Hand-over after the visit to a vocational training centre

The centre teaches robot maintenance. It runs its own cells and pays for its own repairs, and trainees open, strip and rebuild the machines every week. It wants a table-mounted six-axis robot arm with a tool changer and an air gripper. Similar schools would bring us to about 300 a year.

**What it must do**
- Carry 7 kg including the tool, with the wrist centre reaching 800 mm from the base's turning axis. A hard stop may load the tool flange with 210 N (3 g).
- Turn at 150 deg/s or more at the three main axes and 200 at the wrist. The base must swing through at least 300 degrees.
- Return to a taught point within 0.1 mm.
- Grip training blocks 10 mm thick, up to 200 g.
- Stay where it is when the power is cut, and still know its position afterwards. Whatever keeps that memory must be replaceable without losing it.
- Let a trainee reset every axis to zero without a measuring machine.

**What it must fit**
- The table has four M12 threads on a 168 mm square and two 8 mm dowels, at opposite corners of a rectangle 176 mm across and 124 mm front to back. The foot may cover 230 mm across and 300 mm front to back, mating plugs not counted.
- Two people lift it on, so 50 kg at most.
- The tool flange follows ISO 9409-1-31.5-4-M5.
- A separate 220 V cabinet feeds it, and air comes at 5 bar. Trainees must not be able to swap the cabinet's leads.

It works indoors, in ordinary workshop dust, and grease must stay inside.

Price matters, but so does repair: this is a middle-range product. We are a small machine builder with few fitters and a modest tooling budget, so expensive dies are out.

**Design reasoning**

**What full stretch asks of the joints**

I put the shoulder axis 57 mm ahead of the base axis, make the upper arm 382 mm long between its joints, and set the wrist centre 355 mm ahead of the elbow axis and 68 mm above it. The reach is 57 + 382 + √(355² + 68²) = 800.5 mm. The flange lies another 86 mm out.

At full stretch, with 7 kg, I estimate holding torques of 129 N m at J2, 51 at J3 and 7 at J5. The 210 N stop adds more: 210 N × 0.83 m is 174 N m at J2, and the arm's own weight brings about 72, so 246 in all.

**Gears that do not rattle at 830 mm**

One arcminute of play at J2 moves the flange by 830 × 0.00029 = 0.24 mm, more than twice the allowed error. That rules out ordinary planetary gears, so all six axes get strain wave reducers.

| Axis | Motor, W | Ratio | Continuous / peak, N m | Speed, deg/s |
|---|---|---|---|---|
| J1, J2 | 750 | 100 | 137 / 333 | 180 |
| J3 | 400 | 100 | 67 / 157 | 180 |
| J4 | 200 | 80 | 22 / 43 | 225 |
| J5 | 100 | 80 | 17.4 / 43 | 225 |
| J6 | 50 | 50 | 5.4 / 18 | 360 |

Speeds are at 3,000 rpm. The motor sets J5's continuous torque: 0.32 N m × 80 × 0.68 = 17.4. Every motor has a spring-applied brake. J2's must hold 129 / 100 = 1.3 N m at the motor shaft.

**Leads through the base axis, motor beside it**

A motor under J1 on its axis would block the natural way up for the harness. A motor beside it, 65 mm off on a belt, needs 65 + 40 = 105 mm of radius, and the base drum has only about 94 inside. So the J1 motor rides in the turret, behind the axis, and a 1:1 belt turns a hollow reducer.

The harness climbs through a fixed acetal tube of 30 mm bore. A free loop in the base takes the twist. I estimate 610 mm of free length, so 170 degrees each way is about 280 degrees per metre. Common torsion leads allow about 180, so better ones must be found; the twist at J4 and J5 is still to be worked out.

**One upper arm, on one side**

J2's motor lies on its own axis, and the cap over it ends 121 mm from the centre plane. A forked upper arm would have to pass outside that and grow to more than 240 mm across. I use a single arm on the other side.

A one-sided arm twists, so between its hubs it is a closed box with walls of about 6 mm; its cover carries only the conduit's guide. I estimate that this arm's own give moves the flange 0.6 mm under 210 N sideways; the gears' give comes on top, and the sum is still to be tested.

That side load tilts J2's crossed roller bearing by 174 N m. On an 84.2 mm roller circle this equals 2 × 174 / 0.0842 = 4.1 kN, against a rating of 27.7.

**Shoulder and elbow as cartridges**

At J2 and J3, housing, bearing, hub, gear and motor are built on the bench and slid in as one. Fourteen screws hold each cartridge, and a gap in their ring lets it go in one way only.

The bearing's split outer ring must be squeezed, but not by chance. The retainer's rim starts 0.15 mm short of the housing. With the ring up to 0.1 under width and both seats within ±0.02, the nip stays between 0.01 and 0.19 mm.

Eight M5 screws on a 40 mm circle hold the J2 cup. At 10 kN each and a friction of 0.15 they carry 8 × 10 × 0.15 × 20 = 240 N m, below the peak of 333. A diamond-coated shim must make up the difference: its maker has to confirm a friction of 0.21.

Lugs on the retainers meet polyurethane buffers half a degree beyond each limit.

**A wrist with room for its leads**

J4 has a hollow reducer and a belt. Seven leads and tubes pass through a 16 mm guard tube that keeps them off the fast input shaft.

A J5 motor on its own axis would take 95 mm of a fork 124 mm wide, with the J6 drive already in the middle. It sits 114 mm back instead and drives by belt. J6's motor lies inside the wrist body, in line with its gear.

Leads cannot pass the middle of J2 and J3, where the motors are. They go outside, in a 32 mm conduit that slides through a guide on the upper arm.

**Castings for the links, bar for the joints**

At 300 a year, pressure dies are too dear, and links milled from solid would turn mostly into chips. The base, turret, upper arm, its cover, elbow and forearm are sand cast in A356. Most outer faces get 1.2 to 1.5 degrees of draft, and milling is kept to seats, bores and a few openings.

Six covers are moulded in ABS, 2.5 mm thick, with about 1 degree of draft. Flat covers and motor plates are laser cut.

Most turned pieces are 6061. The J2 and J3 hubs, their seal sleeves, the J5 input shaft and the tool flange are C45, for their threads and running surfaces.

**What trainees will open**

- **Memory:** a lithium cell backs up the encoders. It sits under its own cover outside the connector plate and is changed with the controller on, so the count survives.
- **Zero:** each axis has reamed holes on both sides of its seam. A pin gauge enters both only at zero, or at J6 also a full turn away. The gauges aren't in the model yet.
- **Leads:** the base's two sockets for the cabinet's leads have different shells, sizes 24 and 18.
- **Belts:** slotted motor mounts tighten them. J4 and J5 brake through theirs, so the wrist must be propped before one is slackened.

**Tool end**

The flange takes an adapter, the changer and a parallel gripper. The finger faces stand 12 mm apart open and 6 closed.

**Order of building**

The turret, with the J1 reducer, goes on the base, followed by the J1 drive, J2 cartridge, upper arm, elbow, forearm and wrist. The harness is pulled in from the base, plug by plug, before the moulded covers close.

**Against the brief**

- **Reach:** met, 800.5 mm.
- **7 kg:** not shown yet. With the load at the flange, J2 holds 129 of 137 N m at full stretch, too close for estimated masses. The links must be weighed and the sum redone; if it fails, they must be lighter or J2's gear larger. A spare 8 N m would let the load's centre lie 8 N m / 69 N, about 115 mm, ahead of the flange for long rests. The gripper holds far less than 7 kg, so heavy loads need a tool of their own.
- **210 N:** to be tested. J2 has about 87 N m left for accelerating the arm. At J5, 43 N m / 210 N is 205 mm, so a full load centred more than about 120 mm ahead of the flange must move more gently.
- **Speed:** met, 180 deg/s at the main axes (150 asked) and at least 225 at the wrist (200).
- **Base swing:** met, 340 degrees for 300.
- **0.1 mm:** to be tested.
- **Blocks:** 10 mm fits. With 34 N and a friction of 0.2, two faces hold 13.6 N against 5.9 for 200 g at 3 g; to be tested on these long fingers.
- **Power cut:** brakes fitted; holding to be tested.
- **Memory and zero setting:** provided for; to be tried with trainees.
- **Table and foot:** met. Bolts and dowels match, and the foot covers 207 × 254 mm of 230 × 300 with the battery cover.
- **Mass:** met on an estimate of 41 kg, under the 50; to be weighed.
- **Tool flange:** met: four M5 on 31.5 mm, a 40 mm pilot and a 5 mm pin hole.
- **Cabinet leads:** met. One air line unlocks the changer, and with three unions alike a gripper command sent down it would drop the tool. So that line is 3 mm all the way, and the gripper's tubes, of 4 and 6 mm, don't enter its fittings. Its valve, outside the robot, takes a 3 mm fitting too, which we still have to add to the arm's parts. The thinner tube fits the harness, but how fast the changer unlocks through it is to be tested.
- **Grease and dust:** lip seals and O-rings are fitted at J2, J3 and J5, and the J1, J4 and J6 units must be ordered sealed, but the covers have no gaskets; to be tested.
- **Price:** not costed; quotes must cover the six ABS covers' moulds too.

One repair stays slow. To change the J1 or J4 belt, the leads that pass through it must be unplugged and drawn back. Their encoders then lose the cell, and those axes need zeroing again. Whether the centre can work so is still to be asked; if not, the harness must pass outside the belts.

design.py (build123d, millimetres) builds the pieces and their assembly, and ends with product, the parts list, where each made piece names the folder of its shop programs. Its other words: bodies: what moves as one, the first standing still; joins: how the copies of a body hold; joints: a tree, each at 0 in the pose drawn; couples: gears, screws, belts and cables; cables: drawn only; order: each copy with the way it comes from, and how far; show: about six seconds of the product at work; stands: false if it is held, hung or bolted down; mounted: what a wall, door or bench holds; yearly: how many are made in a year; spec: the ratings, loads, sizes and flows of such a product; drives: what moves each axis; tools: tool points with their payload; tolerances: datums, sizes and fits that matter, by piece. Part 1 of 5:

FILE: design.py
"""Six-axis table robot, 7 kg payload, 800 mm reach, with tool changer and air gripper."""
import functools
import math
from bisect import bisect
from collections import Counter, namedtuple
from itertools import accumulate

from build123d import *


# ---------------------------------------------------------------- axes
J2_AHEAD, J2_HEIGHT = 57, 288  # J2 from the J1 axis and from the table
ARM_LENGTH = 382  # J2 to J3
J4_OFFSET = 68  # J4 above J3
FOREARM_LENGTH = 355  # J3 to the wrist centre
FLANGE_X = 86  # wrist centre to the tool flange
FRONT = -90
POSE = {"J1": 64, "J2": 16.3, "J3": 32.7, "J4": 19, "J5": 16, "J6": 0}  # from arm upright and forearm level
LIMITS = {"J1": (-170, 170), "J2": (-90, 130), "J3": (-120, 70), "J4": (-170, 170), "J5": (-120, 120), "J6": (-360, 360)}
OVERRUN = 0.5  # J2 and J3 meet their pads so far beyond the limits, and have crushed them 3.5 degrees further on

# Each link's frame: x forward, y to the robot's left, z up
BASE = Location()
TURRET = Rot(0, 0, FRONT + POSE["J1"])
ARM = TURRET * Pos(J2_AHEAD, 0, J2_HEIGHT) * Rot(0, POSE["J2"], 0)
ELBOW = ARM * Pos(0, 0, ARM_LENGTH) * Rot(0, POSE["J3"], 0)
FOREARM = ELBOW * Pos(FOREARM_LENGTH, 0, J4_OFFSET) * Rot(POSE["J4"], 0, 0)
WRIST = FOREARM * Rot(0, POSE["J5"], 0)
TOOL = WRIST * Rot(POSE["J6"], 0, 0)
ALONG_X, ALONG_Y, FLIP = Rot(0, 90, 0), Rot(-90, 0, 0), Rot(180, 0, 0)  # turn a piece's z onto +x, +y, -z
X, Y, Z = Vector(1, 0, 0), Vector(0, 1, 0), Vector(0, 0, 1)
UP, DOWN = (Align.CENTER, Align.CENTER, Align.MIN), (Align.CENTER, Align.CENTER, Align.MAX)

# ---------------------------------------------------------------- outer shapes
DRAFT, MOULD_DRAFT = 1.2, 1  # of the sand castings and of the moulded covers
SEAM = 1  # gap between two links
FOOT_SIZE, FOOT_CORNER, FOOT_HEIGHT = 206, 20, 20
BASE_R, BASE_TOP = 103.5, 166
FAIRING_R, FAIRING_TOP = 142, 33  # the foot's corners sweep up into the drum
PLUG_BOX_WIDTH, PLUG_BOX_Y, PLUG_BOX_TOP = 140, 118, 126
MARK_WIDTH, MARK_HEIGHT, MARK_X = 18, 15, 107  # lug on the turret's drum, over its stop pin

DRUM_R, DRUM_TOP = 100.5, 207
DRUM_NOTCH, DRUM_NOTCH_R = (110, 255), 61.5  # x, z of a small relief in its edge, for the upper arm bowed right down
BARREL_R = 69
TURRET_NEAR, TURRET_FAR = -50, 68  # side faces
JOINT_FACE = -52  # machined faces of J2 and J3, toward the upper arm
BARREL_END = 70
SLOPE = 54  # of the turret's back, which runs tangent into the barrel
TAIL_X, TAIL_BOTTOM, TAIL_TOP, TAIL_CORNER = -133, 174, 222, 18
PEDESTAL_X, RIB_X, RIB_WIDTH, RIB_BLEND = 68, 84, 10, 11
HOOD_TOP, HOOD_R = 335, 62
CAP_END, CAP_END_R = 121, 43  # cap over the J2 motor
LOW_FITTING = (-108, 197)  # x, z of the conduit on the turret
FITTING_BOSS_R = 20

ARM_INNER, ARM_JOINT, ARM_OUTER = JOINT_FACE - SEAM, -95, -106
ARM_LOW_R, ARM_TOP_R = 69, 53
ARM_BACK = [(-65, 70), (-58.5, 140), (-58.5, 210), (-61.5, 280), (-57, 345)]  # x, z of the curved edges; behind the conduit the back is hollow, to clear its fitting
ARM_FRONT = [(50, 58), (33, 120), (26, 180), (27, 240), (32, 295), (41, 336)]
ARM_ROUND = 10  # edge of the side cover

BOX_REAR, BOX_FRONT, BOX_BOTTOM, BOX_TOP, BOX_HALF, BOX_EDGE = -81, 76, 24, 142, 50, 2
ELBOW_R = 53
NECK_R, NECK_END = 48.5, 83
BELLY_ROWS = [  # the J3 barrel flows into the neck: x, half width, depth under J4, fullness
    (20, 49.4, 112, 4.2), (36, 49.4, 105, 4), (52, 49.4, 91, 3.5), (65, 49.2, 72, 2.8), (75, 48.8, 54, 2.2), (79, NECK_R, 49.5, 2), (NECK_END, NECK_R, NECK_R, 2)]
TOP_FITTING = (4, 93)  # x, z of the conduit on the elbow
SIDE_BOSS, SIDE_BOSS_R = (54, 28), 6  # x, z of the small boss beside J3

FOREARM_REAR = NECK_END + SEAM - FOREARM_LENGTH
FORK_R = 46
FOREARM_ROWS = [  # x from the wrist centre, half width, half height, fullness (2 an ellipse, 6 nearly square)
    (FOREARM_REAR, NECK_R, NECK_R, 2), (-256, NECK_R, NECK_R, 2), (-235, 51, 49.5, 2.2), (-210, 57, 51.5, 2.9), (-180, 63, 53, 3.8),
    (-150, 66, 54, 4.6), (-115, 67, 54, 5), (-70, 66, 52, 5.3), (-30, 63.5, 48.5, 5.5), (0, 62, FORK_R, 5.5)]
CHEEK_IN, CHEEK_OUT, THROAT_X, THROAT_CORNER = 35.5, 52, -72, 8
COVER_REAR = -172
PAD_X, PAD_SIZE, PAD_TOP = -84, (14, 40), 55  # pad for a tube bracket
PORT_PAD_X, PORT_PAD_SIZE, PORT_PAD_TOP = -196, (40, 36), 54  # pad for the air fittings and the signal socket

WRIST_R, WRIST_HALF = 37, 34
NOSE_X, NOSE_SIZE = 40, 54

# ---------------------------------------------------------------- screws and fits
PITCH = {3: 0.5, 4: 0.7, 5: 0.8, 6: 1, 10: 1, 32: 1.5, 50: 1, 70: 1}  # from M10 up these are fine threads
CLEAR = {3: 3.4, 4: 4.5, 5: 5.5, 6: 6.6}
HEAD = {3: 5.5, 4: 7, 5: 8.5, 6: 10}  # ISO 4762; the head is as high as the thread is wide
COUNTERBORE = {3: 6, 4: 8, 5: 10, 6: 11}
PLAY = 0.03  # off a pilot's diameter; twice that off a gear housing's or a motor adapter's
TIGHT = 0.02  # off the bore for a dowel or a large bearing; half that for a small one
CHAMFER, ROOT = 0.5, 3  # on turned edges; fillet inside a casting
SHEET, THICK_SHEET, COVER_WALL = 3, 4, 2.5  # sheet for M3 and for M4 threads; moulded wall
COVER_ROOT, POST_ROOT = 1.5, 0.8  # fillets between a cover's walls, and round its screw posts
EDGE_BREAK = 0.3  # on the milled edges of the castings; those that the chamfer mill can't reach are filed before painting
ZERO_D, ZERO_DEPTH = 4, 3  # a reamed hole on each side of every seam: the pins of the setting gauge enter both only when the axis stands at zero

# ---------------------------------------------------------------- bought drives
# AC servo motors: flange face at z = 0, body above it, shaft below; the shaft ends are made to order, to suit the gears
# At J2 and J3 the shaft ends 0.5 inside the wave generator's hub, so that the end washer clamps the hub against the shoulder
Motor = namedtuple("Motor", "watts torque frame pilot circle m flange length brake encoder cap shaft shoulder reach key plug end_m grams")
MOTOR_750 = Motor(750, 2.39, 80, 70, 90, 5, 9, 122, 27, 20, 54, 14, 6.8, 26.5, (5, 16, 3, 2.3), 12, 5, 2900)  # shaft stepped down from 19
MOTOR_400 = Motor(400, 1.27, 60, 50, 70, 4, 6, 112, 28, 18, 54, 11, 6.8, 21.5, (4, 10, 2.5, 1.8), 9, 4, 1500)
MOTOR_200 = Motor(200, 0.64, 60, 50, 70, 4, 6, 92, 28, 18, 54, 11, 4, 20, (4, 10, 2.5, 1.8), 9, 0, 1100)
MOTOR_100 = Motor(100, 0.32, 40, 30, 46, 3, 5, 95, 27, 15, 36, 8, 3, 21, (2, 8, 1.2, 1), 8, 0, 600)
MOTOR_50 = Motor(50, 0.16, 40, 30, 46, 3, 5, 64, 14, 12, 32, 8, 3, 16, (2, 8, 1.2, 1), 0, 0, 380)  # a short wrist motor: slim 0.14 N m brake, flat encoder, flying leads
PILOT_HEIGHT = 2.5

# Strain wave cup sets: the circular spline seats on z = 0, the cup hangs below
Cup = namedtuple("Cup", "size ratio rated peak od width circle m length pd boss bore boss_circle boss_n boss_m proud hub grams")
CUP_32 = Cup(32, 100, 137, 333, 110, 14, 100, 5, 44, 81.28, 52, 26, 40, 8, 5, 6.2, 31.4, 890)
CUP_25 = Cup(25, 100, 67, 157, 85, 10, 75, 4, 37, 63.5, 40, 20, 30, 8, 4, 5.2, 25.1, 420)
CUP_17 = Cup(17, 80, 22, 43, 60, 6.5, 54, 3, 32.5, 43.18, 27.2, 11, 19, 6, 3, 4.6, 18.8, 150)
RING_SCREWS = 12
SHIM = 0.2  # diamond-coated foil under each cup; on bare metal its screws would slip below the peak torque

# Hollow strain wave units with their own crossed roller bearing: the flange seats on z = 0, the output looks up
Hollow = namedtuple("Hollow", "size ratio rated peak od flange circle m body depth out_z length bore shaft out_d out_circle in_d in_circle in_m grams")
HOLLOW_32 = Hollow(32, 100, 137, 333, 147, 11, 132, 5, 115, 32.5, 25, 65.5, 36, 44, 97, 72, 54, 45, 4, (3060, 900, 400))
HOLLOW_17 = Hollow(17, 80, 22, 43, 84, 7, 74, 3, 64, 28.5, 20, 56.5, 19, 24, 54, 40, 32, 25.5, 3, (680, 200, 120))
REGISTER = 0.6  # recess that centres a hollow unit's output

# Toothed belts, 1 to 1
Belt = namedtuple("Belt", "pitch teeth span width face land groove depth flange hub flange_t flanges")
BELT_J1 = Belt(5, 36, 65, 9, 10, 0.57, 3, 2.16, 62, 8, 1.1, 2)
BELT_J4 = Belt(3, 36, 39, 6, 7.5, 0.38, 2, 1.28, 38, 7, 1, 1)  # the motor's pulley slides into the belt, which runs between its one flange and the other pulley's collar
BELT_J5 = Belt(3, 24, 114, 6, 7.5, 0.38, 2, 1.28, 26, 9, 1, 2)

Bearing = namedtuple("Bearing", "bore od width")
WRIST_BEARING, STUB_BEARING, INPUT_BEARING, TIP_BEARING = Bearing(50, 65, 7), Bearing(25, 37, 7), Bearing(8, 16, 5), Bearing(5, 11, 5)
INPUT_SEAL = Bearing(10, 17, 3)

# ---------------------------------------------------------------- J2 and J3 gear cartridges
# z = 0 at the circular spline's seat, which lies at the link's y; the motor is above, the upper arm below
Cartridge = namedtuple("Cartridge", "cup motor y bearing rollers flange body mount_circle mount_m scallop seal adapter o_ring spigot hub_bore out_circle out_m dowel stop_d pad_bore stop_angle washer")
J2 = Cartridge(CUP_32, MOTOR_750, -32, Bearing(70, 100, 13), 84.2, 128, 113, 121, 4, 10, Bearing(80, 100, 7), 13, 85, 40, 22, 56, 6, 6, 8, 6, 250, 20)
J3 = Cartridge(CUP_25, MOTOR_400, -34, Bearing(50, 80, 13), 64.3, 99, 87.5, 93.5, 3, 8, Bearing(60, 75, 7), 12, 65, 28, 17, 40, 5, 5, 5, 4, 65, 16)
ARM_FLOOR = -82  # where the hubs meet the upper arm
HUB_SHOULDER, HUB_PILOT, HUB_SPIGOT, HUB_DOWEL = 3, 2.5, 4, 16
RIM = 3  # on the housing and on the motor adapter: both centre on the circular spline
RETAINER, RING_PROUD = 11, 2  # from the housing to the retainer's outer face; the bearing stands so far out of the housing
NIP_GAP = 0.5  # the seal sleeve stops so far short of the upper arm, and bears on the bearing's inner ring alone
RETAINER_NIP = 0.15  # its screws draw the retainer's rim down by so much onto the housing; the bearing's outer ring may be 0.1 under its width
NIP_BAND = 0.02  # plus or minus, on the depth of that ring's seat in the housing and in the retainer
THREAD_RELIEF, SPANNER_HOLE = (2, 0.8), (2.5, 3)  # width and depth; diameter and depth
O_CORD, O_SEAT = 1.5, 1.15
STOP_LUG, STOP_PIN, STOP_GROOVE = 32, 20, 7.5  # the lug's length in degrees, its pins' length, the depth of its groove
# Round the flange, from the middle of the stop lug; no mounting screw stands at the lug, so a cartridge bolts on in one position only
STOP_PIN_ANGLES = (-7.5, 7.5)
RETAINER_ANGLES = [22.5 + 45 * k for k in range(8)]
MOUNT_ANGLES = [45 * k + angle for k in range(1, 8) for angle in STOP_PIN_ANGLES]
WASHER_T = 5  # the end washer on the motor's shaft spans the wave generator's bore

# ---------------------------------------------------------------- base
WALL = 7
BOLT_SQUARE, BOLT_HOLE, BOLT_SEAT, BOLT_SEAT_D = 168, 14, 18, 24
FOOT_DOWEL = (88, 62)
RELIEF_WIDTH, RELIEF_HEIGHT, RELIEF_R = 104, 5, 101
FLOOR_LIP_R, FLOOR_LIP_TOP, FLOOR_PLATE, FLOOR_SCREW_CIRCLE = 84, 14, 1.5, 184
J1_SEAT = 136.5  # the reducer hangs from the turret here, output down
J1_OUTPUT = J1_SEAT - HOLLOW_32.out_z
DECK_UNDER, DECK_LOW, DECK_TOP, DECK_BOSS_R = 98, 101, 109, 52
LUG_R, LUG_WIDTH, LUG_TOP, J1_STOP_R = 78, 10, 163, 85
J1_STOP_D, J1_STOP_PIN, J1_STOP_PROUD, J1_STOP_PAD = 10, 30, 14, 2
PLATE_SIZE, PLATE_Z, PLATE_SCREWS, WINDOW, WINDOW_Z = (134, 110), 69, (124, 98), (112, 66), 57
# MIL-DTL-26482 flange sockets, inserts 24-31 and 18-32: neither takes the other's plug; x on the connector plate
Socket = namedtuple("Socket", "x flange screws shell pin contacts")
POWER_SOCKET = Socket(-34, 43, 35, 38, 1.6, ((14, 18), (9, 10), (3.5, 3)))
ENCODER_SOCKET = Socket(16, 33, 27, 28.5, 1, ((9.8, 17), (6.2, 11), (2.6, 4)))
SOCKET_Z, SOCKET_TAIL = -22, 12
UNION_SPOTS, PLATE_EARTH, TAIL_PORT = [(47, -36), (47, -20), (47, -4)], (-14, 9), (-24, 186)
EARTH_X, EARTH_Y, EARTH_SEAT, EARTH_BOSS = (-14, 0, 14), 64, 88, 16  # three studs in a boss under the deck
LUG_T, LOCK_WASHER = 1, (4.1, 7.6, 0.9)  # under each earth screw
BOARD_SIZE, BOARD_SCREWS, BOARD_Z, BOARD_T, SPACER = (74, 30), 66, 32, 1.6, 8
BATTERY_COVER, BATTERY_COVER_Z, BATTERY_COVER_SCREWS = (104, 50, 32), 27, 92  # outside the connector plate, which stays on when the cell is changed
GROMMET_SPOT, GROMMET = (0, 10), (5, 8, 11)  # bore, hole, lips
BOARD_PLUG, CELL_Y, HOLDER_RIVETS = (19, -10), 5.5, (23.24, 6)  # the cell holder is a Keystone 2460
TUBE_D, TUBE_BORE, TUBE_FLANGE, TUBE_FLANGE_T, TUBE_CIRCLE, TUBE_TOP = 34, 30, 56, 4, 46, 196

# ---------------------------------------------------------------- turret
TURRET_WALL = 6
SPIGOT_R = 74
DRUM_FLOOR, DRUM_CEILING = 174, 201
J2_BOSS_END, HATCH_FRONT = -10, -3
J1_PLATE_Z, J1_PLATE_T, J1_PLATE_SPOTS = 198, 6, [(-50, 49), (-82, 49), (-111, 49), (-111, 25)]
HOOD_SPOTS, HOOD_POST, HOOD_POST_R = [(-126, -12), (-126, 30)], (-10, 54, 305), 6.3
CAP_CIRCLE, CAP_SKIRT = 122, 6
BRACKET_HOLES = [(-35, 191), (12, 191)]  # x, z of two spare threads, which stand square to the drum
SLOT = 2  # travel for tightening a belt

# ---------------------------------------------------------------- upper arm
ARM_WEB, ARM_WALL, ARM_COVER_WALL = 6, 6, 4
ARM_CORE_HOLES, ARM_CORE_HOLE = [(-15, 145), (-15, 255)], 34  # x, z of the holes in the outer web that carry the core
ARM_POSTS = [(-42, 100), (16, 106), (-40, 296), (12, 296)]  # x, z of the side cover's screws
POST_R, POST_SINK = 7, 27
CLAMP_X, CLAMP_Z, CLAMP_Y, CLAMP_SPAN, CLAMP_WIDTH, CLAMP_SCREWS = -48, 216, -127, (-75, -10), 14, (-25, -16)
CLAMP_PLAY, CLAMP_FLARE = 0.7, 2

# ---------------------------------------------------------------- elbow
ELBOW_WALL, ELBOW_RIM, J3_BOSS_END = 5.5, 8, -14
BULKHEAD_X, J4_SEAT = 58, 72
J4_MOTOR_X, J4_MOTOR_RISE = 16, 37.5
J4_MOTOR_Y = math.sqrt(BELT_J4.span ** 2 - J4_MOTOR_RISE ** 2)
J4_MOTOR_Z = J4_OFFSET + J4_MOTOR_RISE
LEDGE_X, LEDGE_Z = 66, (97, 119)
SIDE_HATCH_R, SIDE_COVER_TOP, J3_CAP_R, J3_CAP_END = 44, 61.5, 45.5, 104
SIDE_COVER_SPOTS, SIDE_COVER_SEAT = [(-75, 30), (-75, 130), (44, 137), (62, 48), (0, -48.5)], 3
REAR_HATCH, REAR_COVER, REAR_COVER_T, REAR_SPOTS = (-32, 41.5, 64, 137), (96, 92, 93), 2, (44.5, 56, 126)
MILLED_ROOF, MILL_R = (-71, 30, -22), 8  # from x, to x and down to y the roof over the J4 motor is milled level with the rear hatch

# ---------------------------------------------------------------- forearm and wrist
FOREARM_WALL, FOREARM_CHEEK_WALL = 5.5, 8
J4_OUTPUT = J4_SEAT + HOLLOW_17.out_z - FOREARM_LENGTH
FOREARM_BULKHEAD, FOREARM_BORE = 8, 30
J4_TUBE = (18, 16, 47, 2)  # outside, bore, flange, its thickness
J4_TUBE_HOLE = 22  # in the motor bracket, which stands between the leads and the pulley
THROAT_WALL, THROAT_HOLE, THROAT_COVER, THROAT_COVER_T, THROAT_SEAT, THROAT_SCREWS = 8, 49, 62, 1.5, -74, 56
WINDOW_X, WINDOW_HALF = (-162, -88), 23
J5_PLATE_SIZE, J5_PLATE_SCREWS = (56, 68), (40, 58)
COVER_SPOTS, TIP_SPOTS, BELT_SPOTS = [(-122, 40), (-25, 37)], [(34, 14)], [(-78, 38)]  # each above and below
COVER_SEAT = 54.5  # under the covers' screw heads
BULGE = [(54, 39, 27), (67.5, 33.5, 22), (77.5, 19, 17)]  # over the belt: y, radius at J5, radius at the motor
AIR_PORTS, SIGNAL_PORT = [(-186, -9), (-186, 9)], (-206, 0)
CUP_FLOOR = 26.5  # the J5 cup is screwed to the wrist here
J5_SEAT = CUP_FLOOR + SHIM + CUP_17.length - CUP_17.width - CUP_17.proud
J5_BODY, J5_FLANGE, J5_FLANGE_Y, J5_CIRCLE = 64, 79, 46, 70.5
J5_LID_TOP, J5_TEETH_Y = 64.5, 65
CAM_FLAT, CAM_FLAT_PAST = 0.5, 2  # two flats on the J5 input shaft take the wave generator's set screws: their depth, and their run past the screws
STUB_BODY, STUB_FLANGE, STUB_BORE, STUB_CIRCLE, STUB_SEAT, STUB_FLANGE_T, CHANNEL_R = 30, 50, 18, 40, 42, 4, 27
STUB_SHIM = 0.5  # chosen from 0.1 to 0.9 at assembly, to take the end play out of the wrist's two bearings
MOTOR_POCKET, POCKET_CORNER, POCKET_END = 43, 8.5, -19
LEAD_GROOVE = (16, 4, 3)  # width, depth and corner; the J6 motor's leads slide in along it
COUPLING, COUPLING_SPOT = (11, 36), (-120, -53, 6.5)  # in-line plugs of the J6 leads, under the cable cover
J6_MOTOR_X, J6_FLANGE_T, J6_BODY, J6_END, J6_SCREWS = 34, 17, 44, 75, 44
J6_OUTPUT, J6_BOSS, J6_CIRCLE, J6_REGISTER = 74, 34, 13, 2
J6_DOWEL, J6_DOWEL_R = (4, 8), 13.5
J6_HUB_D, J6_HUB_LENGTH = 16, 6  # a set screw in its hub keeps the keyed wave generator against the motor shaft's shoulder
ISO_PILOT, ISO_RECESS, ISO_CIRCLE, ISO_M, ISO_DEPTH = 40, 20, 31.5, 5, 6  # ISO 9409-1-31.5-4-M5
PIN_SHANK, PIN_HEAD, PIN_LAND = 5, 5, 1.2  # the diamond pin in the flange's pin hole: its two lengths, and the width of its lands
PIN_COLLAR_D, PIN_COLLAR_T, PIN_SEAT = 7, 2, 2.1  # its collar is caught between the flange and a counterbore in the adapter

# ---------------------------------------------------------------- tool, along x from the wrist centre
CHANGER_D, CHANGER_X, CHANGER_T, CHANGER_GAP, CHANGER_PILOT = 76, 93, 13, 1, 50
CHANGER_CIRCLE, CHANGER_CLOCK, PORT_CLOCK = 60, 47.5, 25
TOOL_PLATE_X, TOOL_PLATE_T = CHANGER_X + 2 * CHANGER_T + CHANGER_GAP, 7
GRIPPER_X, GRIPPER_SIZE, GRIPPER_GUIDE, GRIPPER_SCREWS = TOOL_PLATE_X + TOOL_PLATE_T, (24, 31, 39), (22, 38, 7), 22
JAW_Y, JAW_SIZE, JAW_SCREWS, JAW_STROKE = 9, (8, 5, 15), (4, 11), 3
FINGER_WIDTH, FINGER_T, FINGER_LENGTH, TOE, TOE_STEP = 22, 8, 66, (56, 10), 3
FINGER_CHANNEL = JAW_SIZE[0] + 0.1  # takes the widest jaw that the gripper's maker allows
AIR_TUBE, AIR_AXIS, AIR_REACH = 6, 9.5, 16
INNER_TUBE, BULKHEAD_THREAD = 4, 8  # inside the arm the tubes are thinner, and end in bulkhead fittings
UNLOCK_TUBE = 3  # the changer's unlocking line, all the way: the gripper's tubes don't enter its fittings

CONDUIT, CONDUIT_BORE, CONDUIT_BEND, CONDUIT_SOCKET, LOW_STEM, TOP_STEM = 32, 26, 20, 16, 54, 10

# The harness is tied to a saddle under the base's deck, and to one on the J1 motor plate; between them a free loop in the base takes the twist of J1
SADDLE_SIZE, SADDLE_FLOOR, SADDLE_BRIDGE = (18, 12, 10), 3, 1.5
STRAP_WIDTH, STRAP_T, STRAP_HEAD = 4.8, 1.3, (8, 8, 5.6)
BASE_BUNDLE, TURRET_BUNDLE = (29, 29), (18, 27)  # width and height of the leads in each tie
LOOP_R, LOOP_END = 75, 30  # the loop's radius, and the angle at which it ends on the base's saddle
LOOP_ROWS = [  # from the guard tube on: radius, angle, height, heading off the radius, slope
    (18, 120, 58, 15, -0.8), (54, 155, 35, 45, -0.3), (LOOP_R, 185, 30, 70, 0), (LOOP_R, 270, 38, 90, 0.1), (LOOP_R, 330, 58, 90, 0.4)]
TURRET_SADDLE = (-66, 51)


# ---------------------------------------------------------------- shaping helpers
def polar(r, angle):
    return r * math.cos(math.radians(angle)), r * math.sin(math.radians(angle))


def side(y):
    """The plane at y on which (x, z) is drawn; its normal is -y."""
    return Plane.XZ.offset(-y)


def block(x0, x1, y0, y1, z0, z1):
    return Solid.make_box(x1 - x0, y1 - y0, z1 - z0, Plane((x0, y0, z0)))


def rod(r, start, way, length, taper=0):
    """A cylinder from start along way, which narrows by the angle taper."""
    plane = Plane(start, z_dir=way)
    return Solid.make_cone(r, r - length * math.tan(math.radians(taper)), length, plane) if taper else Solid.make_cylinder(r, length, plane)


def drafted(sketch, y0, y1, angle=DRAFT):
    """A sketch on side(0), drawn out to y0 and y1 with draft from the parting."""
    halves = []
    for y in (y0, y1):
        with BuildPart() as half:
            extrude(sketch, amount=abs(y), dir=Y * (y / abs(y)))
            draft([f for f in half.faces() if abs(f.normal_at().Y) < 0.5], Plane((0, 0, 0), z_dir=Y * y), angle)
        halves.append(half.part)
    return halves[0] + halves[1]


def section(x, half, above, below, n, slope=0):
    """A full, rounded outline across x; both halves lean in from z = 0 by slope."""
    edges = []
    for top in (above, -below):
        lean = min(slope * abs(top), 0.6 * half)
        turns = [k * math.pi / 400 for k in range(401)]
        rise = [abs(math.sin(t)) ** (2 / n) if 0 < k < 400 else 0 for k, t in enumerate(turns)]
        fine = [Vector(x, (half - lean * r) * math.copysign(abs(math.cos(t)) ** (2 / n), math.cos(t)), top * r) for t, r in zip(turns, rise)]
        run = [0, *accumulate((b - a).length for a, b in zip(fine, fine[1:]))]
        spots = [(bisect(run, s := run[-1] * k / 12) - 1, s) for k in range(1, 12)]
        points = [fine[0], *(fine[i] + (fine[i + 1] - fine[i]) * ((s - run[i]) / (run[i + 1] - run[i])) for i, s in spots), fine[-1]]
        ways = [Vector(0, -lean, way * top).normalized() * (run[-1] / 12) for way in (1, -1)]
        edges.append(Edge.make_spline(points, ways, parameters=list(range(13)), scale=False))
    return Wire(edges)


def even(rows, count):
    """Rows at even steps, on curves through the given ones that never overshoot them."""
    steps = [math.hypot(b[0] - a[0], max(abs(b[1] - a[1]), abs(b[2] - a[2]))) for a, b in zip(rows, rows[1:])]
    rates = [[(v - u) / h for u, v in zip(a, b)] for a, b, h in zip(rows, rows[1:], steps)]
    slopes = [rates[0], *([2 * p * q / (p + q) if p * q > 0 else 0 for p, q in zip(a, b)] for a, b in zip(rates, rates[1:])), rates[-1]]
    out = []
    for i in range(count):
        s, k = i * sum(steps) / (count - 1), 0
        while k < len(steps) - 1 and s > steps[k]:
            s, k = s - steps[k], k + 1
        t, h = s / steps[k], steps[k]
        out.append([(1 + 2 * t) * (1 - t) ** 2 * a + t * (1 - t) ** 2 * h * p + t * t * (3 - 2 * t) * b + t * t * (t - 1) * h * q
                    for a, b, p, q in zip(rows[k], rows[k + 1], slopes[k], slopes[k + 1])])
    return out


# ---------------------------------------------------------------- the skin
@functools.cache
def base_outside():
    with BuildPart() as base:
        with BuildSketch():
            RectangleRounded(FOOT_SIZE, FOOT_SIZE, FOOT_CORNER)
        extrude(amount=FAIRING_TOP, taper=DRAFT)
        with BuildSketch(Plane.XZ):
            with BuildLine():
                Polyline((BASE_R - 2, FAIRING_TOP), (0, FAIRING_TOP), (0, 0), (FAIRING_R, 0), (FAIRING_R, FOOT_HEIGHT))
                RadiusArc((FAIRING_R, FOOT_HEIGHT), (BASE_R - 2, FAIRING_TOP), 75)
            make_face()
        revolve(axis=Axis.Z, mode=Mode.INTERSECT)
        add(rod(BASE_R, (0, 0, 0), Z, BASE_TOP, DRAFT))
        with BuildSketch():
            with Locations((0, PLUG_BOX_Y - 30)):
                RectangleRounded(PLUG_BOX_WIDTH, 60, 6)
        extrude(amount=PLUG_BOX_TOP, taper=DRAFT)
    return base.part


def slope_point(z=None, inset=0):
    """Where the turret's back touches the barrel, or where it passes the height z."""
    dx, dz = polar(BARREL_R - inset, 90 + SLOPE)
    x, top = J2_AHEAD + dx, J2_HEIGHT + dz
    return (x, top) if z is None else (x - (top - z) / math.tan(math.radians(SLOPE)), z)


def turret_profile(inset=0):
    r, front = BARREL_R - inset, PEDESTAL_X - inset
    under = (front, J2_HEIGHT - math.sqrt(r * r - (front - J2_AHEAD) ** 2))
    with BuildSketch(side(0)) as profile:
        with BuildLine():
            Polyline(under, (front, TAIL_BOTTOM + inset), (TAIL_X + inset, TAIL_BOTTOM + inset), (TAIL_X + inset, TAIL_TOP - inset),
                     slope_point(TAIL_TOP - inset, inset), slope_point(None, inset))
            ThreePointArc(slope_point(None, inset), (J2_AHEAD + r, J2_HEIGHT), under)
        make_face()
    return profile.sketch


def barrel_rib():
    """Its hollow front blends into the drum and the barrel."""
    waist = DRUM_TOP + RIB_BLEND
    with BuildSketch(side(0)) as rib:
        Polygon((PEDESTAL_X - 4, DRUM_TOP - 4), (RIB_X + 3, DRUM_TOP - 4), (RIB_X + 3, waist), (RIB_X + RIB_BLEND, waist + RIB_BLEND), (RIB_X + RIB_BLEND, waist + 2 * RIB_BLEND),
                (PEDESTAL_X - 4, waist + 2 * RIB_BLEND), align=None)
        with Locations((RIB_X + RIB_BLEND, waist)):
            Circle(RIB_BLEND, mode=Mode.SUBTRACT)
    return rib.sketch


@functools.cache
def turret_outside():
    with BuildPart() as turret:
        add(drafted(turret_profile(), TURRET_NEAR, TURRET_FAR))
        fillet([e for e in turret.edges() if e.center().X < TAIL_X + 3 and abs(e.center().Y) > 40 and abs(e.tangent_at(0.5).Z) > 0.9], TAIL_CORNER)
        with BuildSketch(Plane.XZ):
            Polygon((0, BASE_TOP + SEAM), (DRUM_R, BASE_TOP + SEAM), (DRUM_R, DRUM_TOP), (0, DRUM_TOP + 5), align=None)
        revolve(axis=Axis.Z)
        cut(rod(DRUM_NOTCH_R, (DRUM_NOTCH[0], TURRET_NEAR - 1, DRUM_NOTCH[1]), -Y, 25, -DRAFT))
        add(rod(BARREL_R - 1.5, (J2_AHEAD, TURRET_NEAR + 1, J2_HEIGHT), -Y, TURRET_NEAR + 1 - JOINT_FACE, DRAFT))
        add(rod(BARREL_R - 2, (J2_AHEAD, TURRET_FAR - 1, J2_HEIGHT), Y, BARREL_END - TURRET_FAR + 1, DRAFT))
        add(rod(FITTING_BOSS_R + 0.5, (LOW_FITTING[0], JOINT_FACE + 20, LOW_FITTING[1]), -Y, 20, DRAFT))
        for y in (TURRET_NEAR + 1, -TURRET_NEAR - RIB_WIDTH - 1):  # ribs under the barrel
            extrude(Pos(0, y, 0) * barrel_rib(), amount=RIB_WIDTH, dir=Y)
        with BuildSketch(side(0), mode=Mode.PRIVATE) as lug:
            Polygon((DRUM_R - 5, BASE_TOP + SEAM), (MARK_X, BASE_TOP + SEAM), (MARK_X, BASE_TOP + MARK_HEIGHT), (DRUM_R - 5, BASE_TOP + MARK_HEIGHT + 8), align=None)
        extrude(lug.sketch, amount=MARK_WIDTH / 2, both=True)
    return turret.part


def hood_body(inset=0):
    """The hump over the J1 motor, before the turret is taken from it."""
    with BuildPart() as hump:
        add(block(TAIL_X + inset, J2_AHEAD, TURRET_NEAR + inset, TURRET_FAR - inset, TAIL_TOP - inset, HOOD_TOP - inset))
        draft(hump.faces().filter_by(Axis.Z, reverse=True), Plane.XY.offset(TAIL_TOP), MOULD_DRAFT)
        fillet(hump.edges().group_by(Axis.Z)[-1].sort_by(Axis.X)[0], HOOD_R - inset)
        rims = [e for e in hump.edges() if abs(e.tangent_at(0.5).Y) < 0.1 and e.center().Z > TAIL_TOP + 1 and e.center().X < J2_AHEAD - 5]
        fillet(rims, TAIL_CORNER - inset)
    return hump.part


def over_slope(gap=SEAM):
    """The plane of the hood's seam; its normal points into the hood."""
    x, z = slope_point(None, -gap)
    dx, dz = polar(1, 90 + SLOPE)
    return Plane((x, 0, z), x_dir=Y, z_dir=(dx, 0, dz))


def arm_outline(y, inset=0):
    """The upper arm seen from the side: two round ends, a bowed back and a hollow front."""
    low, top = ARM_LOW_R - inset, ARM_TOP_R - inset
    at = lambda x, z: Vector(x, y, z)
    on = lambda r, angle, z=0: at(polar(r, angle)[0], z + polar(r, angle)[1])
    way = lambda angle: Vector(polar(1, angle)[0], 0, polar(1, angle)[1])
    front = Edge.make_spline([on(low, 20), *(at(x - inset, z) for x, z in ARM_FRONT), on(top, -18, ARM_LENGTH)], [way(110), way(72)])
    back = Edge.make_spline([on(top, 168, ARM_LENGTH), *(at(x + inset, z) for x, z in ARM_BACK[::-1]), on(low, 178)], [way(258), way(268)])
    return Wire([front, Edge.make_three_point_arc(front @ 1, on(top, 90, ARM_LENGTH), back @ 0),
                 back, Edge.make_three_point_arc(back @ 1, on(low, 270), front @ 0)])


ARM_TAPER = round((ARM_INNER - ARM_JOINT) * math.tan(math.radians(DRAFT)), 1)


@functools.cache
def arm_outside():
    return Solid.make_loft([arm_outline(ARM_INNER), arm_outline(ARM_JOINT, ARM_TAPER)], ruled=True)


@functools.cache
def arm_cover_outside():
    turns = [math.radians(a) for a in (8, 25, 42, 59, 76)]
    rise = lambda t: (math.sin(t) - math.sin(turns[0])) / (math.sin(turns[-1]) - math.sin(turns[0]))
    lean = lambda t: (math.cos(turns[0]) - math.cos(t)) / (math.cos(turns[0]) - math.cos(turns[-1]))
    return Solid.make_loft([arm_outline(ARM_JOINT + (ARM_OUTER - ARM_JOINT) * rise(t), ARM_TAPER + ARM_ROUND * lean(t)) for t in turns])


def elbow_profile(inset=0):
    r = ELBOW_R - inset
    start = (-math.sqrt(r * r - (BOX_BOTTOM + inset) ** 2), BOX_BOTTOM + inset)
    with BuildSketch(side(0)) as profile:
        with BuildLine():
            Polyline(start, (BOX_REAR + inset, BOX_BOTTOM + inset), (BOX_REAR + inset, BOX_TOP - inset), (BOX_FRONT - inset, BOX_TOP - inset),
                     (BOX_FRONT - inset, J4_OFFSET - 4), polar(r, -23))
            ThreePointArc(polar(r, -23), (0, -r), start)
        make_face()
        corners = profile.vertices()
        fillet([v for v in corners if v.X < BOX_REAR + inset + 1 or v.Y > BOX_TOP - inset - 1], 5)
    return profile.sketch


@functools.cache
def elbow_outside():
    with BuildPart() as elbow:
        add(drafted(elbow_profile(), -BOX_HALF, BOX_HALF))
        chamfer(elbow.faces().sort_by(Axis.Y)[0].edges(), BOX_EDGE)
        add(rod(ELBOW_R - 1.5, (0, 5 - BOX_HALF, 0), -Y, -JOINT_FACE - BOX_HALF + 5, DRAFT))
        with Locations((0, 0, J4_OFFSET)):
            add(Solid.make_loft([section(x, half, NECK_R, below, n) for x, half, below, n in even(BELLY_ROWS, 14)]))
        add(rod(FITTING_BOSS_R + 0.5, (TOP_FITTING[0], 1 - BOX_HALF, TOP_FITTING[1]), -Y, 1 - BOX_HALF - JOINT_FACE, DRAFT))
        add(rod(SIDE_BOSS_R, (SIDE_BOSS[0], 1 - BOX_HALF, SIDE_BOSS[1]), -Y, 1 - BOX_HALF - JOINT_FACE, 20))
    return elbow.part


@functools.cache
def forearm_skin(wall=0):
    """Forearm and side covers as one body; with a wall, the room inside."""
    rows = [(x, half - wall, high - wall, n) for x, half, high, n in FOREARM_ROWS]
    _, half, r, n = rows[-1]
    rows += [(r * math.sqrt(1 - f * f), half - 3 * (1 - f), r * f, n) for f in (0.99, 0.97, 0.93, 0.87, 0.8, 0.7, 0.6, 0.5, 0.4, 0.3, 0.2, 0.12)]
    return Solid.make_loft([section(x, half, high, high, n, math.tan(math.radians(1.5))) for x, half, high, n in even(rows, 32)])


@functools.cache
def fork_gap():
    """The gap between the cheeks; it widens from the parting both ways."""
    with BuildPart() as gap:
        with BuildSketch():
            with Locations((THROAT_X + 80, 0)):
                RectangleRounded(160, 2 * CHEEK_IN, THROAT_CORNER)
        extrude(amount=70, taper=-DRAFT)
        mirror(about=Plane.XY)
    return gap.part


# ---------------------------------------------------------------- holes
# spots lie on the face that is drilled, way points out of it; sink and wide are the counterbore's depth and diameter
Holes = namedtuple("Holes", "kind spots way d depth m sink wide", defaults=(0, 0, 0))


def passing(m, spots, way, depth, sink=0, wide=0):
    return Holes("drill", spots, way, CLEAR[m], depth, m, sink, wide or COUNTERBORE[m])


def tapped(m, spots, way, depth, through=False):
    return Holes("tap through" if through else "tap", spots, way, m, depth, m)


def reamed(d, spots, way, depth, through=False):
    return Holes("ream through" if through else "ream", spots, way, d, depth)


def zero_hole(spot, way, depth=ZERO_DEPTH, through=False, d=ZERO_D):
    return Holes("ream through" if through else "ream in a jig", [spot], way, d, depth)


def ring(count, circle, centre, way=Z, start=0):
    plane = Plane(centre, x_dir=Y if way.X else X, z_dir=way)
    return [plane.from_local_coords(polar(circle / 2, start + 360 * k / count)) for k in range(count)]


def grid(width, height):
    return [(i * width / 2, j * height / 2) for i in (-1, 1) for j in (-1, 1)]


def drilled_depth(holes):
    """A blind thread or reamed hole is drilled deeper than it is cut."""
    return holes.depth + {"tap": 2 * PITCH.get(holes.m, 0), "ream": 1, "ream in a jig": 0.5}.get(holes.kind, 0)


def core_size(holes):
    return {"tap": holes.d - PITCH.get(holes.m, 0), "ream": round(holes.d - 0.2, 1)}.get(holes.kind.split()[0], holes.d)


def drill(*table):
    """Cuts the holes of a table out of the part that is being built."""
    for holes in table:
        r, core, deep = holes.d / 2, core_size(holes) / 2, drilled_depth(holes)
        mouth = [(holes.wide / 2, 0), (holes.wide / 2, -holes.sink), (r, -holes.sink)] if holes.sink else [(r, 0)]
        end = [(core, -holes.depth), (core, -deep), (0, -deep - core * math.tan(math.radians(20)))] if deep > holes.depth else [(0, -deep)]
        outline = Wire.make_polygon([(a, 0, b) for a, b in [(0, 0), *mouth, (r, -holes.depth), *end]])
        with Locations(*[Plane(spot, z_dir=holes.way) for spot in holes.spots]):
            add(Solid.revolve(Face(outline), 360, Axis.Z), mode=Mode.SUBTRACT)


def screw_wells(*table):
    """The counterbores of a moulded piece, with draft."""
    return [rod(h.wide / 2, Vector(spot) - h.way * h.sink, h.way, h.sink, -0.7 * MOULD_DRAFT) for h in table for spot in h.spots]


def plain(holes):
    """The same threads in a bought part, drawn without the drill's run-out."""
    return holes._replace(kind="tap through")


def threads(*table):
    return [{"male": False, "d": h.m, "pitch": PITCH[h.m], "from": list(Vector(s)), "to": list(Vector(s) - h.way * h.depth)} for h in table for s in h.spots]


def cut(*solids):
    add(list(solids), mode=Mode.SUBTRACT)


# ---------------------------------------------------------------- turned pieces
# From z = start upward, each step is (diameter, z at its end); every outer corner is chamfered, those of the bore by mouth if it is given
Turned = namedtuple("Turned", "start outside inside chamfer mouth", defaults=((), CHAMFER, 0))


def lathe_outline(shape):
    """The half section as (r, z), up the outside and down the inside."""
    def wall(steps):
        return [(d / 2, z) for (d, end), start in zip(steps, [shape.start, *(end for _, end in steps)]) for z in (start, end)]
    corners = wall(shape.outside) + wall(shape.inside or [(0, shape.outside[-1][1])])[::-1]
    points = []
    for k, (a, b, c) in enumerate(zip(corners[-1:] + corners[:-1], corners, corners[1:] + corners[:1])):
        before, after = Vector(b) - Vector(a), Vector(c) - Vector(b)
        size = min(shape.mouth if shape.mouth and k >= 2 * len(shape.outside) else shape.chamfer, before.length / 3, after.length / 3)
        if b[0] and before.cross(after).Z > 0:
            points += [tuple(Vector(b) - before.normalized() * size)[:2], tuple(Vector(b) + after.normalized() * size)[:2]]
        else:
            points.append(b)
    return points


def turned(shape, *table):
    with BuildPart() as part:
        with BuildSketch(Plane.XZ):
            Polygon(*lathe_outline(shape), align=None)
        revolve(axis=Axis.Z)
        drill(*table)
    return part.part


# ---------------------------------------------------------------- bought parts
@functools.cache
def make_screw(m, length):
    with BuildPart() as screw:
        Cylinder(HEAD[m] / 2, m, align=UP)
        Cylinder(m / 2, length, align=DOWN)
        ends = screw.edges().filter_by(GeomType.CIRCLE).sort_by(Axis.Z)
        chamfer([ends[0], ends[-1]], 0.1 * m)
        with BuildSketch(Plane.XY.offset(m)):
            RegularPolygon({3: 2.5, 4: 3, 5: 4, 6: 5}[m] / 2, 6, major_radius=False)
        extrude(amount=-0.55 * m, mode=Mode.SUBTRACT)
    return screw.part


@functools.cache
def make_set_screw(m, length):
    with BuildPart() as screw:
        Cylinder(m / 2, length, align=DOWN)
        chamfer(screw.edges().sort_by(Axis.Z)[0], 0.12 * m)
        with BuildSketch():
            RegularPolygon(m / 4, 6, major_radius=False)
        extrude(amount=-0.6 * m, mode=Mode.SUBTRACT)
    return screw.part


@functools.cache
def make_ring(bore, od, width, edge=0.2):
    """A dowel, washer, pad or bearing ring, standing on z = 0."""
    return turned(Turned(0, [(od, width)], [(bore, width)] if bore else (), edge))


def make_diamond_pin():
    """The collar stands on z = 0, under the shank. The head below it bears on two lands at y, and is relieved along x, toward the pilot."""
    r = (ISO_M - TIGHT / 2) / 2
    land = math.sqrt(r * r - (PIN_LAND / 2) ** 2)
    with BuildPart() as pin:
        add(turned(Turned(-PIN_HEAD, [(2 * r, 0)])))
        with BuildSketch():
            with Locations(Rot(0, 0, 0), Rot(0, 0, 180)):
                Polygon((PIN_LAND / 2, land), (PIN_LAND / 2 + land * math.tan(math.radians(30)), 0), (PIN_LAND / 2, -land), (ISO_M, -land), (ISO_M, land), align=None)
        extrude(amount=-PIN_HEAD, mode=Mode.SUBTRACT)
        add([make_ring(0, PIN_COLLAR_D, PIN_COLLAR_T), make_ring(0, ISO_M, PIN_COLLAR_T + PIN_SHANK)])
    return pin.part


def make_ball_inner(bearing):
    return make_ring(bearing.bore, bearing.bore + 0.32 * (bearing.od - bearing.bore), bearing.width)


def make_ball_outer(bearing):
    """The outer ring, with the balls and seals as one band."""
    bore, od, width = bearing
    land = od - 0.32 * (od - bore)
    return turned(Turned(0, [(od, width)], [(land, 0.3), (bore + 0.32 * (od - bore) + 0.1, width - 0.3), (land, width)], 0.2))


def make_roller_ring(joint, outer):
    """A ring of a crossed roller bearing; the row of rollers is a ridge on the inner ring."""
    (bore, od, width), p, h = joint.bearing, joint.rollers / 2, 3.46
    edge, c, r = (od if outer else bore) / 2, width / 2, p + (0.25 if outer else -0.25)
    track = [(r, c + h), (r + h, c), (r, c - h)] if outer else [(r, c + h), (p, c + h), (p + h, c), (p, c - h), (r, c - h)]
    with BuildPart() as race:
        with BuildSketch(Plane.XZ):
            Polygon((r, 0), (edge, 0), (edge, width), (r, width), *track, align=None)
        revolve(axis=Axis.Z)
        chamfer([e for e in race.edges().filter_by(GeomType.CIRCLE) if abs(e.radius - edge) < 0.01], 0.65)
    return race.part


def make_shaft_seal(size):
    r, big, width, k = size.bore / 2, size.od / 2, size.width, size.width / 7
    with BuildPart() as seal:
        with BuildSketch(Plane.XZ):
            Polygon((r + k, 0), (big, 0), (big, width), (big - 1.5 * k, width), (big - 1.5 * k, 1.5 * k), (r + 2.2 * k, 1.5 * k), (r + 2.2 * k, width - k), (r + 0.8 * k, width - k),
                    (r - 0.2 * k, width - 2.2 * k), (r + k, 2.5 * k), align=None)
        revolve(axis=Axis.Z)
    return seal.part


def make_o_ring(bore):
    with BuildPart() as o_ring:
        Torus((bore + O_CORD) / 2, O_CORD / 2)
    return o_ring.part


def make_j1_stop_pad():
    return make_ring(0.97 * J1_STOP_D, J1_STOP_D + 2 * J1_STOP_PAD, J1_STOP_PROUD - 0.5)


def make_stop_pad(joint):
    """A hollow buffer in each end of the stop groove."""
    return make_ring(joint.pad_bore, stop_width(joint), STOP_GROOVE)


def make_hub_plug(joint):
    return turned(Turned(-1.5, [(joint.hub_bore + 4, 0), (joint.hub_bore + 0.8, 7)], [(0, 0), (joint.hub_bore - 4, 7)], 0.3))


def motor_holes(motor):
    return passing(motor.m, ring(4, motor.circle, (0, 0, motor.flange), Z, 45), Z, motor.flange)


def motor_threads(motor, centre, way, depth, through=False):
    return tapped(motor.m, ring(4, motor.circle, centre, way, 45), way, depth, through)


def stator_end(motor):
    return motor.length - motor.encoder - motor.brake


def plug_spots(motor):
    """Where the power lead and the encoder lead leave their plugs, toward the shaft."""
    return [(motor.frame / 2 + motor.plug / 2, way * 0.11 * motor.frame, stator_end(motor) - 20) for way in (-1, 1)]


OUTLET = (12, 5, 9)  # of the J6 motor's flying leads, which leave along its flank
LEAD_SPOTS = [(x, -MOTOR_50.frame / 2 - 2.6, MOTOR_50.flange + OUTLET[2]) for x in (-2.8, 2.8)]


def motor_section(motor, z):
    with BuildSketch(Plane.XY.offset(z)) as octagon:
        Rectangle(motor.frame, motor.frame)
        Rectangle(*[motor.circle - HEAD[motor.m] - 2] * 2, rotation=45, mode=Mode.INTERSECT)
    return octagon.sketch


@functools.cache
def make_motor_stator(motor):
    with BuildPart() as case:
        with BuildSketch():
            RectangleRounded(motor.frame, motor.frame, 0.15 * motor.frame)
        extrude(amount=motor.flange)
        extrude(motor_section(motor, 0), amount=stator_end(motor))
        Cylinder((motor.pilot - PLAY) / 2, PILOT_HEIGHT, align=DOWN)
        if motor.plug:
            with Locations(*plug_spots(motor)):
                Box(motor.plug, 0.19 * motor.frame, 19, align=UP)
        else:
            with Locations((0, -(motor.frame + OUTLET[1]) / 2, motor.flange)):
                Box(*OUTLET, align=UP)
        drill(motor_holes(motor))
        cut(rod(motor.shaft / 2 + 2.53, (0, 0, -PILOT_HEIGHT), Z, motor.length), rod(0.24 * motor.frame + 0.4, (0, 0, 11.7), Z, stator_end(motor) - 17.4))
    return case.part


@functools.cache
def make_motor_brake(motor):
    with BuildPart() as brake:
        extrude(motor_section(motor, stator_end(motor)), amount=motor.brake)
        cut(rod(motor.shaft / 2 + 3, (0, 0, 0), Z, motor.length), rod(0.36 * motor.frame + 0.5, (0, 0, stator_end(motor) + 3.7), Z, 3.6))
    return brake.part


@functools.cache
def make_motor_encoder(motor):
    d, start = motor.cap, motor.length - motor.encoder
    return turned(Turned(start, [(d, motor.length)], [(d - 5, motor.length - 2), (0, motor.length)], 1))


def key_z(motor):
    return -(motor.shoulder + motor.reach) / 2


def shaft_end_thread(motor):
    return tapped(motor.end_m, [(0, 0, -motor.reach)], -Z, 12)


@functools.cache
def make_motor_rotor(motor):
    """Shaft, magnet drum, brake disc and code disc."""
    neck, end, (width, length, depth, _) = motor.shaft + 5, stator_end(motor), motor.key
    disc = [(neck, end + 4), (0.72 * motor.frame, end + 7)] if motor.brake else []
    steps = [(motor.shaft, -motor.shoulder), (neck, 12), (0.48 * motor.frame, end - 6), *disc, (neck, motor.length - 9), (0.55 * motor.frame, motor.length - 7)]
    with BuildPart() as rotor:
        add(turned(Turned(-motor.reach, steps, (), 0.3)))
        with BuildSketch(Plane((0, motor.shaft / 2 - depth, key_z(motor)), x_dir=Z, z_dir=Y)):
            SlotOverall(length, width)
        extrude(amount=width, mode=Mode.SUBTRACT)
        if motor.end_m:
            drill(plain(shaft_end_thread(motor)))
    return rotor.part


@functools.cache
def make_key(motor):
    """DIN 6885 A, in the motor's coordinates."""
    width, length, depth, _ = motor.key
    with BuildPart() as key:
        with BuildSketch(Plane((0, motor.shaft / 2 - depth, key_z(motor)), x_dir=Z, z_dir=Y)):
            SlotOverall(length, width)
        extrude(amount=width)
    return key.part


def keyed_bore(motor):
    width, _, _, rise = motor.key
    return rod(motor.shaft / 2, (0, 0, -60), Z, 120), block(-width / 2, width / 2, 0, motor.shaft / 2 + rise, -60, 60)


def cup_bottom(cup):
    return cup.proud + cup.width - cup.length


def cup_screws(cup):
    boss = 0.084 * cup.pd
    return passing(cup.boss_m, ring(cup.boss_n, cup.boss_circle, (0, 0, cup_bottom(cup) + boss)), Z, boss)


def make_circular_spline(cup):
    return turned(Turned(0, [(cup.od - TIGHT, cup.width)], [(1.002 * cup.pd, cup.width)]), passing(cup.m, ring(RING_SCREWS, cup.circle, (0, 0, cup.width)), Z, cup.width))


def make_flexspline(cup):
    r, t, low, boss, bore = 0.4965 * cup.pd, 0.012 * cup.pd, cup_bottom(cup), cup.boss / 2, cup.bore / 2
    with BuildPart() as flexspline:
        with BuildSketch(Plane.XZ):
            Polygon((bore, low), (boss, low), (boss, low + t / 2), (r - 4 * t, low + t / 2), (r - t / 2, low + 4 * t), (r - t / 2, -t), (r, 0), (r, cup.width),
                    (r - 1.5 * t, cup.width), (r - 1.5 * t, low + 4.5 * t), (r - 4.5 * t, low + 1.5 * t), (boss, low + 1.5 * t), (boss, low + 7 * t), (bore, low + 7 * t), align=None)
        revolve(axis=Axis.Z)
        drill(cup_screws(cup))
    return flexspline.part

def make_friction_shim(cup):
    with BuildPart() as shim:
        with BuildSketch(Plane.XY.offset(cup_bottom(cup))):
            Circle(cup.boss / 2)
            Circle(cup.bore / 2 + 0.1, mode=Mode.SUBTRACT)
            with PolarLocations(cup.boss_circle / 2, cup.boss_n):
                Circle(CLEAR[cup.boss_m] / 2, mode=Mode.SUBTRACT)
        extrude(amount=-SHIM)
    return shim.part


def hub_threads(cup):
    return [tapped(3, [way * (cup.hub / 2) + Z * (cup.width + cup.proud / 2)], way, cup.hub / 2 - INPUT_BEARING.bore / 2 + 0.5, True) for way in (X, -Y)]


def make_wave_generator(cup, motor=None):
    """The oval cam in its thin ball bearing; keyed to a motor, or held by two set screws."""
    ball, track = 0.07 * cup.pd, 0.41 * cup.pd
    with BuildPart() as cam:
        Cylinder(0.475 * cup.pd, cup.width - 0.3, align=UP)
        with BuildSketch(Plane.XY.offset(cup.width)):
            Circle(track + 0.4 * ball)
            Circle(track - 0.4 * ball, mode=Mode.SUBTRACT)
        extrude(amount=-cup.width / 2, mode=Mode.SUBTRACT)
        with Locations((0, 0, cup.width / 2)):
            with PolarLocations(track, 23):
                Sphere(ball / 2)
        Cylinder(cup.hub / 2, cup.width + cup.proud, align=UP)
        if motor:
            cut(*keyed_bore(motor))
        else:
            Hole(INPUT_BEARING.bore / 2)
            drill(*hub_threads(cup))
    return cam.part


def input_end(unit):
    return unit.out_z + 1 - unit.length


def flange_screws(unit):
    return passing(unit.m, ring(RING_SCREWS, unit.circle, (0, 0, unit.flange)), Z, unit.flange)


def output_threads(unit):
    return tapped(unit.m, ring(RING_SCREWS, unit.out_circle, (0, 0, unit.out_z)), Z, 1.5 * unit.m, True)


def input_threads(unit):
    return tapped(unit.in_m, ring(6, unit.in_circle, (0, 0, input_end(unit)), -Z), -Z, 4.5, True)


def make_hollow_housing(unit):
    top = unit.out_z - 1
    return turned(Turned(-unit.depth, [(unit.body - PLAY, 0), (unit.od, unit.flange), (unit.body, top)], [(unit.shaft + 0.9, 2), (unit.out_d + 0.9, top)]), flange_screws(unit))


def make_hollow_output(unit):
    return turned(Turned(2.3, [(unit.out_d - PLAY, unit.out_z)], [(unit.shaft + 0.9, unit.out_z - 1), (unit.shaft + 5, unit.out_z)], 0.2), output_threads(unit))


def make_hollow_input(unit):
    top = unit.out_z + 1
    return turned(Turned(input_end(unit), [(unit.in_d - PLAY, -unit.depth - 0.4), (unit.shaft, top)], [(unit.bore, top)], 0.3), input_threads(unit))


def pitch_radius(belt):
    return belt.teeth * belt.pitch / (2 * math.pi)


def tip_radius(belt):
    return round(pitch_radius(belt) - belt.land, 2)


def grooves(belt, z):
    """A pulley's round-bottomed grooves, half a pitch off the x axis."""
    with BuildSketch(Plane.XY.offset(z)) as sketch:
        with PolarLocations(tip_radius(belt) - belt.depth + belt.groove, belt.teeth, 180 / belt.teeth):
            with Locations((belt.groove / 2, 0)):
                SlotCenterToCenter(2 * belt.groove, belt.groove)
    return sketch.sketch


def pulley_thread(belt, motor):
    m, r = (4 if motor.shaft > 8 else 3), motor.shaft
    return tapped(m, [(0, -r, -motor.shoulder - belt.hub / 2)], -Y, r / 2 + 0.5, True)


def make_motor_pulley(belt, motor):
    """Flanged and keyed, in the motor's coordinates, with its hub against the shaft's shoulder."""
    top = -motor.shoulder - belt.hub
    low = top - belt.flange_t - belt.face
    with BuildPart() as pulley:
        add(rod(tip_radius(belt), (0, 0, low), Z, belt.face))
        extrude(grooves(belt, low), amount=belt.face, mode=Mode.SUBTRACT)
        add([rod(belt.flange / 2, (0, 0, z), -Z, belt.flange_t) for z in (top, low)[:belt.flanges]])
        add(rod(motor.shaft, (0, 0, top), Z, belt.hub))
        cut(*keyed_bore(motor))
        drill(pulley_thread(belt, motor))
    return pulley.part


def belt_middle(belt, motor):
    return -motor.shoulder - belt.hub - belt.flange_t - belt.face / 2


def make_belt(belt):
    """In place round two equal pulleys, at the origin and at x = span."""
    r, wrap = pitch_radius(belt), belt.teeth * belt.pitch / 2

    def spot(s, out):
        lap, s = divmod(s, belt.span + wrap)
        turn = max(s - belt.span, 0) / r
        x, y = min(s, belt.span) + (r + out) * math.sin(turn), (r + out) * math.cos(turn)
        return (belt.span - x, -y, 0) if lap else (x, y, 0)
    half = [(0.1, 0.37), (0.24, 0.24), (0.285, 0)]
    tooth = [(-u, h) for u, h in half[::-1]] + half
    inside = [spot((k + 0.5 + u) * belt.pitch, 0.02 - belt.land - h * belt.pitch) for k in range(belt_teeth(belt)) for u, h in tooth]
    with BuildPart() as loop:
        with BuildSketch():
            with Locations((belt.span / 2, 0)):
                SlotCenterToCenter(belt.span, 2 * r + 0.5 * belt.pitch)
            Polygon(*[p[:2] for p in inside[::-1]], align=None, mode=Mode.SUBTRACT)
        extrude(amount=belt.width / 2, both=True)
    return loop.part


def belt_teeth(belt):
    return belt.teeth + 2 * belt.span // belt.pitch


# The J6 reducer, in its motor's coordinates: a closed unit round a size 14 cup set, 50 across and 28.5 long, with a square flange and its own output bearing
J6_SCREW_HOLES = passing(4, [(x, y, J6_MOTOR_X - NOSE_X - J6_FLANGE_T) for x, y in grid(J6_SCREWS, J6_SCREWS)], -Z, J6_FLANGE_T, 4.5)
J6_MOTOR_THREADS = motor_threads(MOTOR_50, (0, 0, 0), Z, 6, True)
J6_OUTPUT_THREADS = tapped(3, ring(6, J6_CIRCLE, (0, 0, J6_MOTOR_X - J6_OUTPUT), -Z), -Z, 6.5, True)
J6_OUTPUT_DOWEL = reamed(J6_DOWEL[0] - TIGHT, [(0, J6_DOWEL_R, J6_MOTOR_X - J6_OUTPUT)], -Z, J6_DOWEL[1] / 2 + 0.5, True)
J6_HUB_THREAD = tapped(3, [(0, -J6_HUB_D / 2, -MOTOR_50.shoulder - J6_HUB_LENGTH / 2)], -Y, (J6_HUB_D - MOTOR_50.shaft) / 2 + 0.5, True)
J6_GEAR_END, J6_MOUTH = -MOTOR_50.reach - 0.5, J6_MOTOR_X - J6_OUTPUT + J6_REGISTER + 0.5


def make_j6_housing():
    with BuildPart() as case:
        with BuildSketch():
            RectangleRounded(MOTOR_POCKET - 0.1, MOTOR_POCKET - 0.1, POCKET_CORNER)
        extrude(amount=J6_MOTOR_X - NOSE_X)
        with BuildSketch(Plane.XY.offset(J6_MOTOR_X - NOSE_X)):
            RectangleRounded(NOSE_SIZE, NOSE_SIZE, 2)
        extrude(amount=-J6_FLANGE_T)
        with BuildSketch(Plane.XY.offset(J6_MOTOR_X - NOSE_X)) as body:
            Rectangle(J6_BODY, J6_BODY)
            chamfer(body.vertices(), 7)
        extrude(amount=NOSE_X - J6_END)
        cut(rod(MOTOR_50.pilot / 2, (0, 0, 0), -Z, -J6_GEAR_END), rod(18.1, (0, 0, J6_GEAR_END), -Z, J6_END), rod(ISO_PILOT / 2 + 0.5, (0, 0, J6_MOUTH), -Z, 10))
        drill(J6_SCREW_HOLES, J6_MOTOR_THREADS)
    return case.part


def make_j6_output():
    return turned(Turned(J6_MOTOR_X - J6_OUTPUT, [(J6_BOSS - PLAY, J6_MOUTH), (36, J6_GEAR_END - 0.2)], (), 0.3), J6_OUTPUT_THREADS, J6_OUTPUT_DOWEL)


def make_j6_wave_generator():
    with BuildPart() as cam:
        add(rod(14.7, (0, 0, -MOTOR_50.reach), Z, MOTOR_50.reach - MOTOR_50.shoulder - J6_HUB_LENGTH))
        add(rod(J6_HUB_D / 2, (0, 0, -MOTOR_50.shoulder), -Z, J6_HUB_LENGTH))
        cut(*keyed_bore(MOTOR_50))
        drill(J6_HUB_THREAD)
    return cam.part


# Conduit fittings: the wall is z = 0
def make_conduit_nipple(stem):
    with BuildPart() as nipple:
        with BuildSketch():
            RegularPolygon(FITTING_BOSS_R, 12)
        extrude(amount=8)
        add(turned(Turned(-8, [(CONDUIT, 0), (36, stem), (29.2, stem + 3), (31.2, stem + 5)], (), 0.3)))
        if stem > 30:
            add(turned(Turned(8, [(41, 26)], (), 1.5)))
        Hole(CONDUIT_BORE / 2)
    return nipple.part


def make_conduit_elbow():
    """Swivels on the nipple's collar; the conduit leaves along +x."""
    bend = Axis((CONDUIT_BEND, 0, 0), Y)
    with BuildPart() as elbow:
        with BuildSketch():
            Circle(18)
            Circle(CONDUIT_BORE / 2, mode=Mode.SUBTRACT)
        revolve(axis=bend, revolution_arc=90)
        with Locations(Pos(CONDUIT_BEND, 0, CONDUIT_BEND) * ALONG_X):
            add(turned(Turned(0, [(39, CONDUIT_SOCKET)], [(CONDUIT_BORE, 1), (CONDUIT + 0.4, CONDUIT_SOCKET)], 1)))
        add(turned(Turned(-5.1, [(39, 0)], [(30, -2.7), (32, 0)], 0.3)))
    return elbow.part


ELBOW_LIFT = 5.4  # from a nipple's shoulder to the start of the bend
CLAMP_HOLES = passing(4, [(x, CLAMP_Y - 20, CLAMP_Z) for x in CLAMP_SCREWS], -Y, ARM_OUTER - CLAMP_Y + 20, 28)
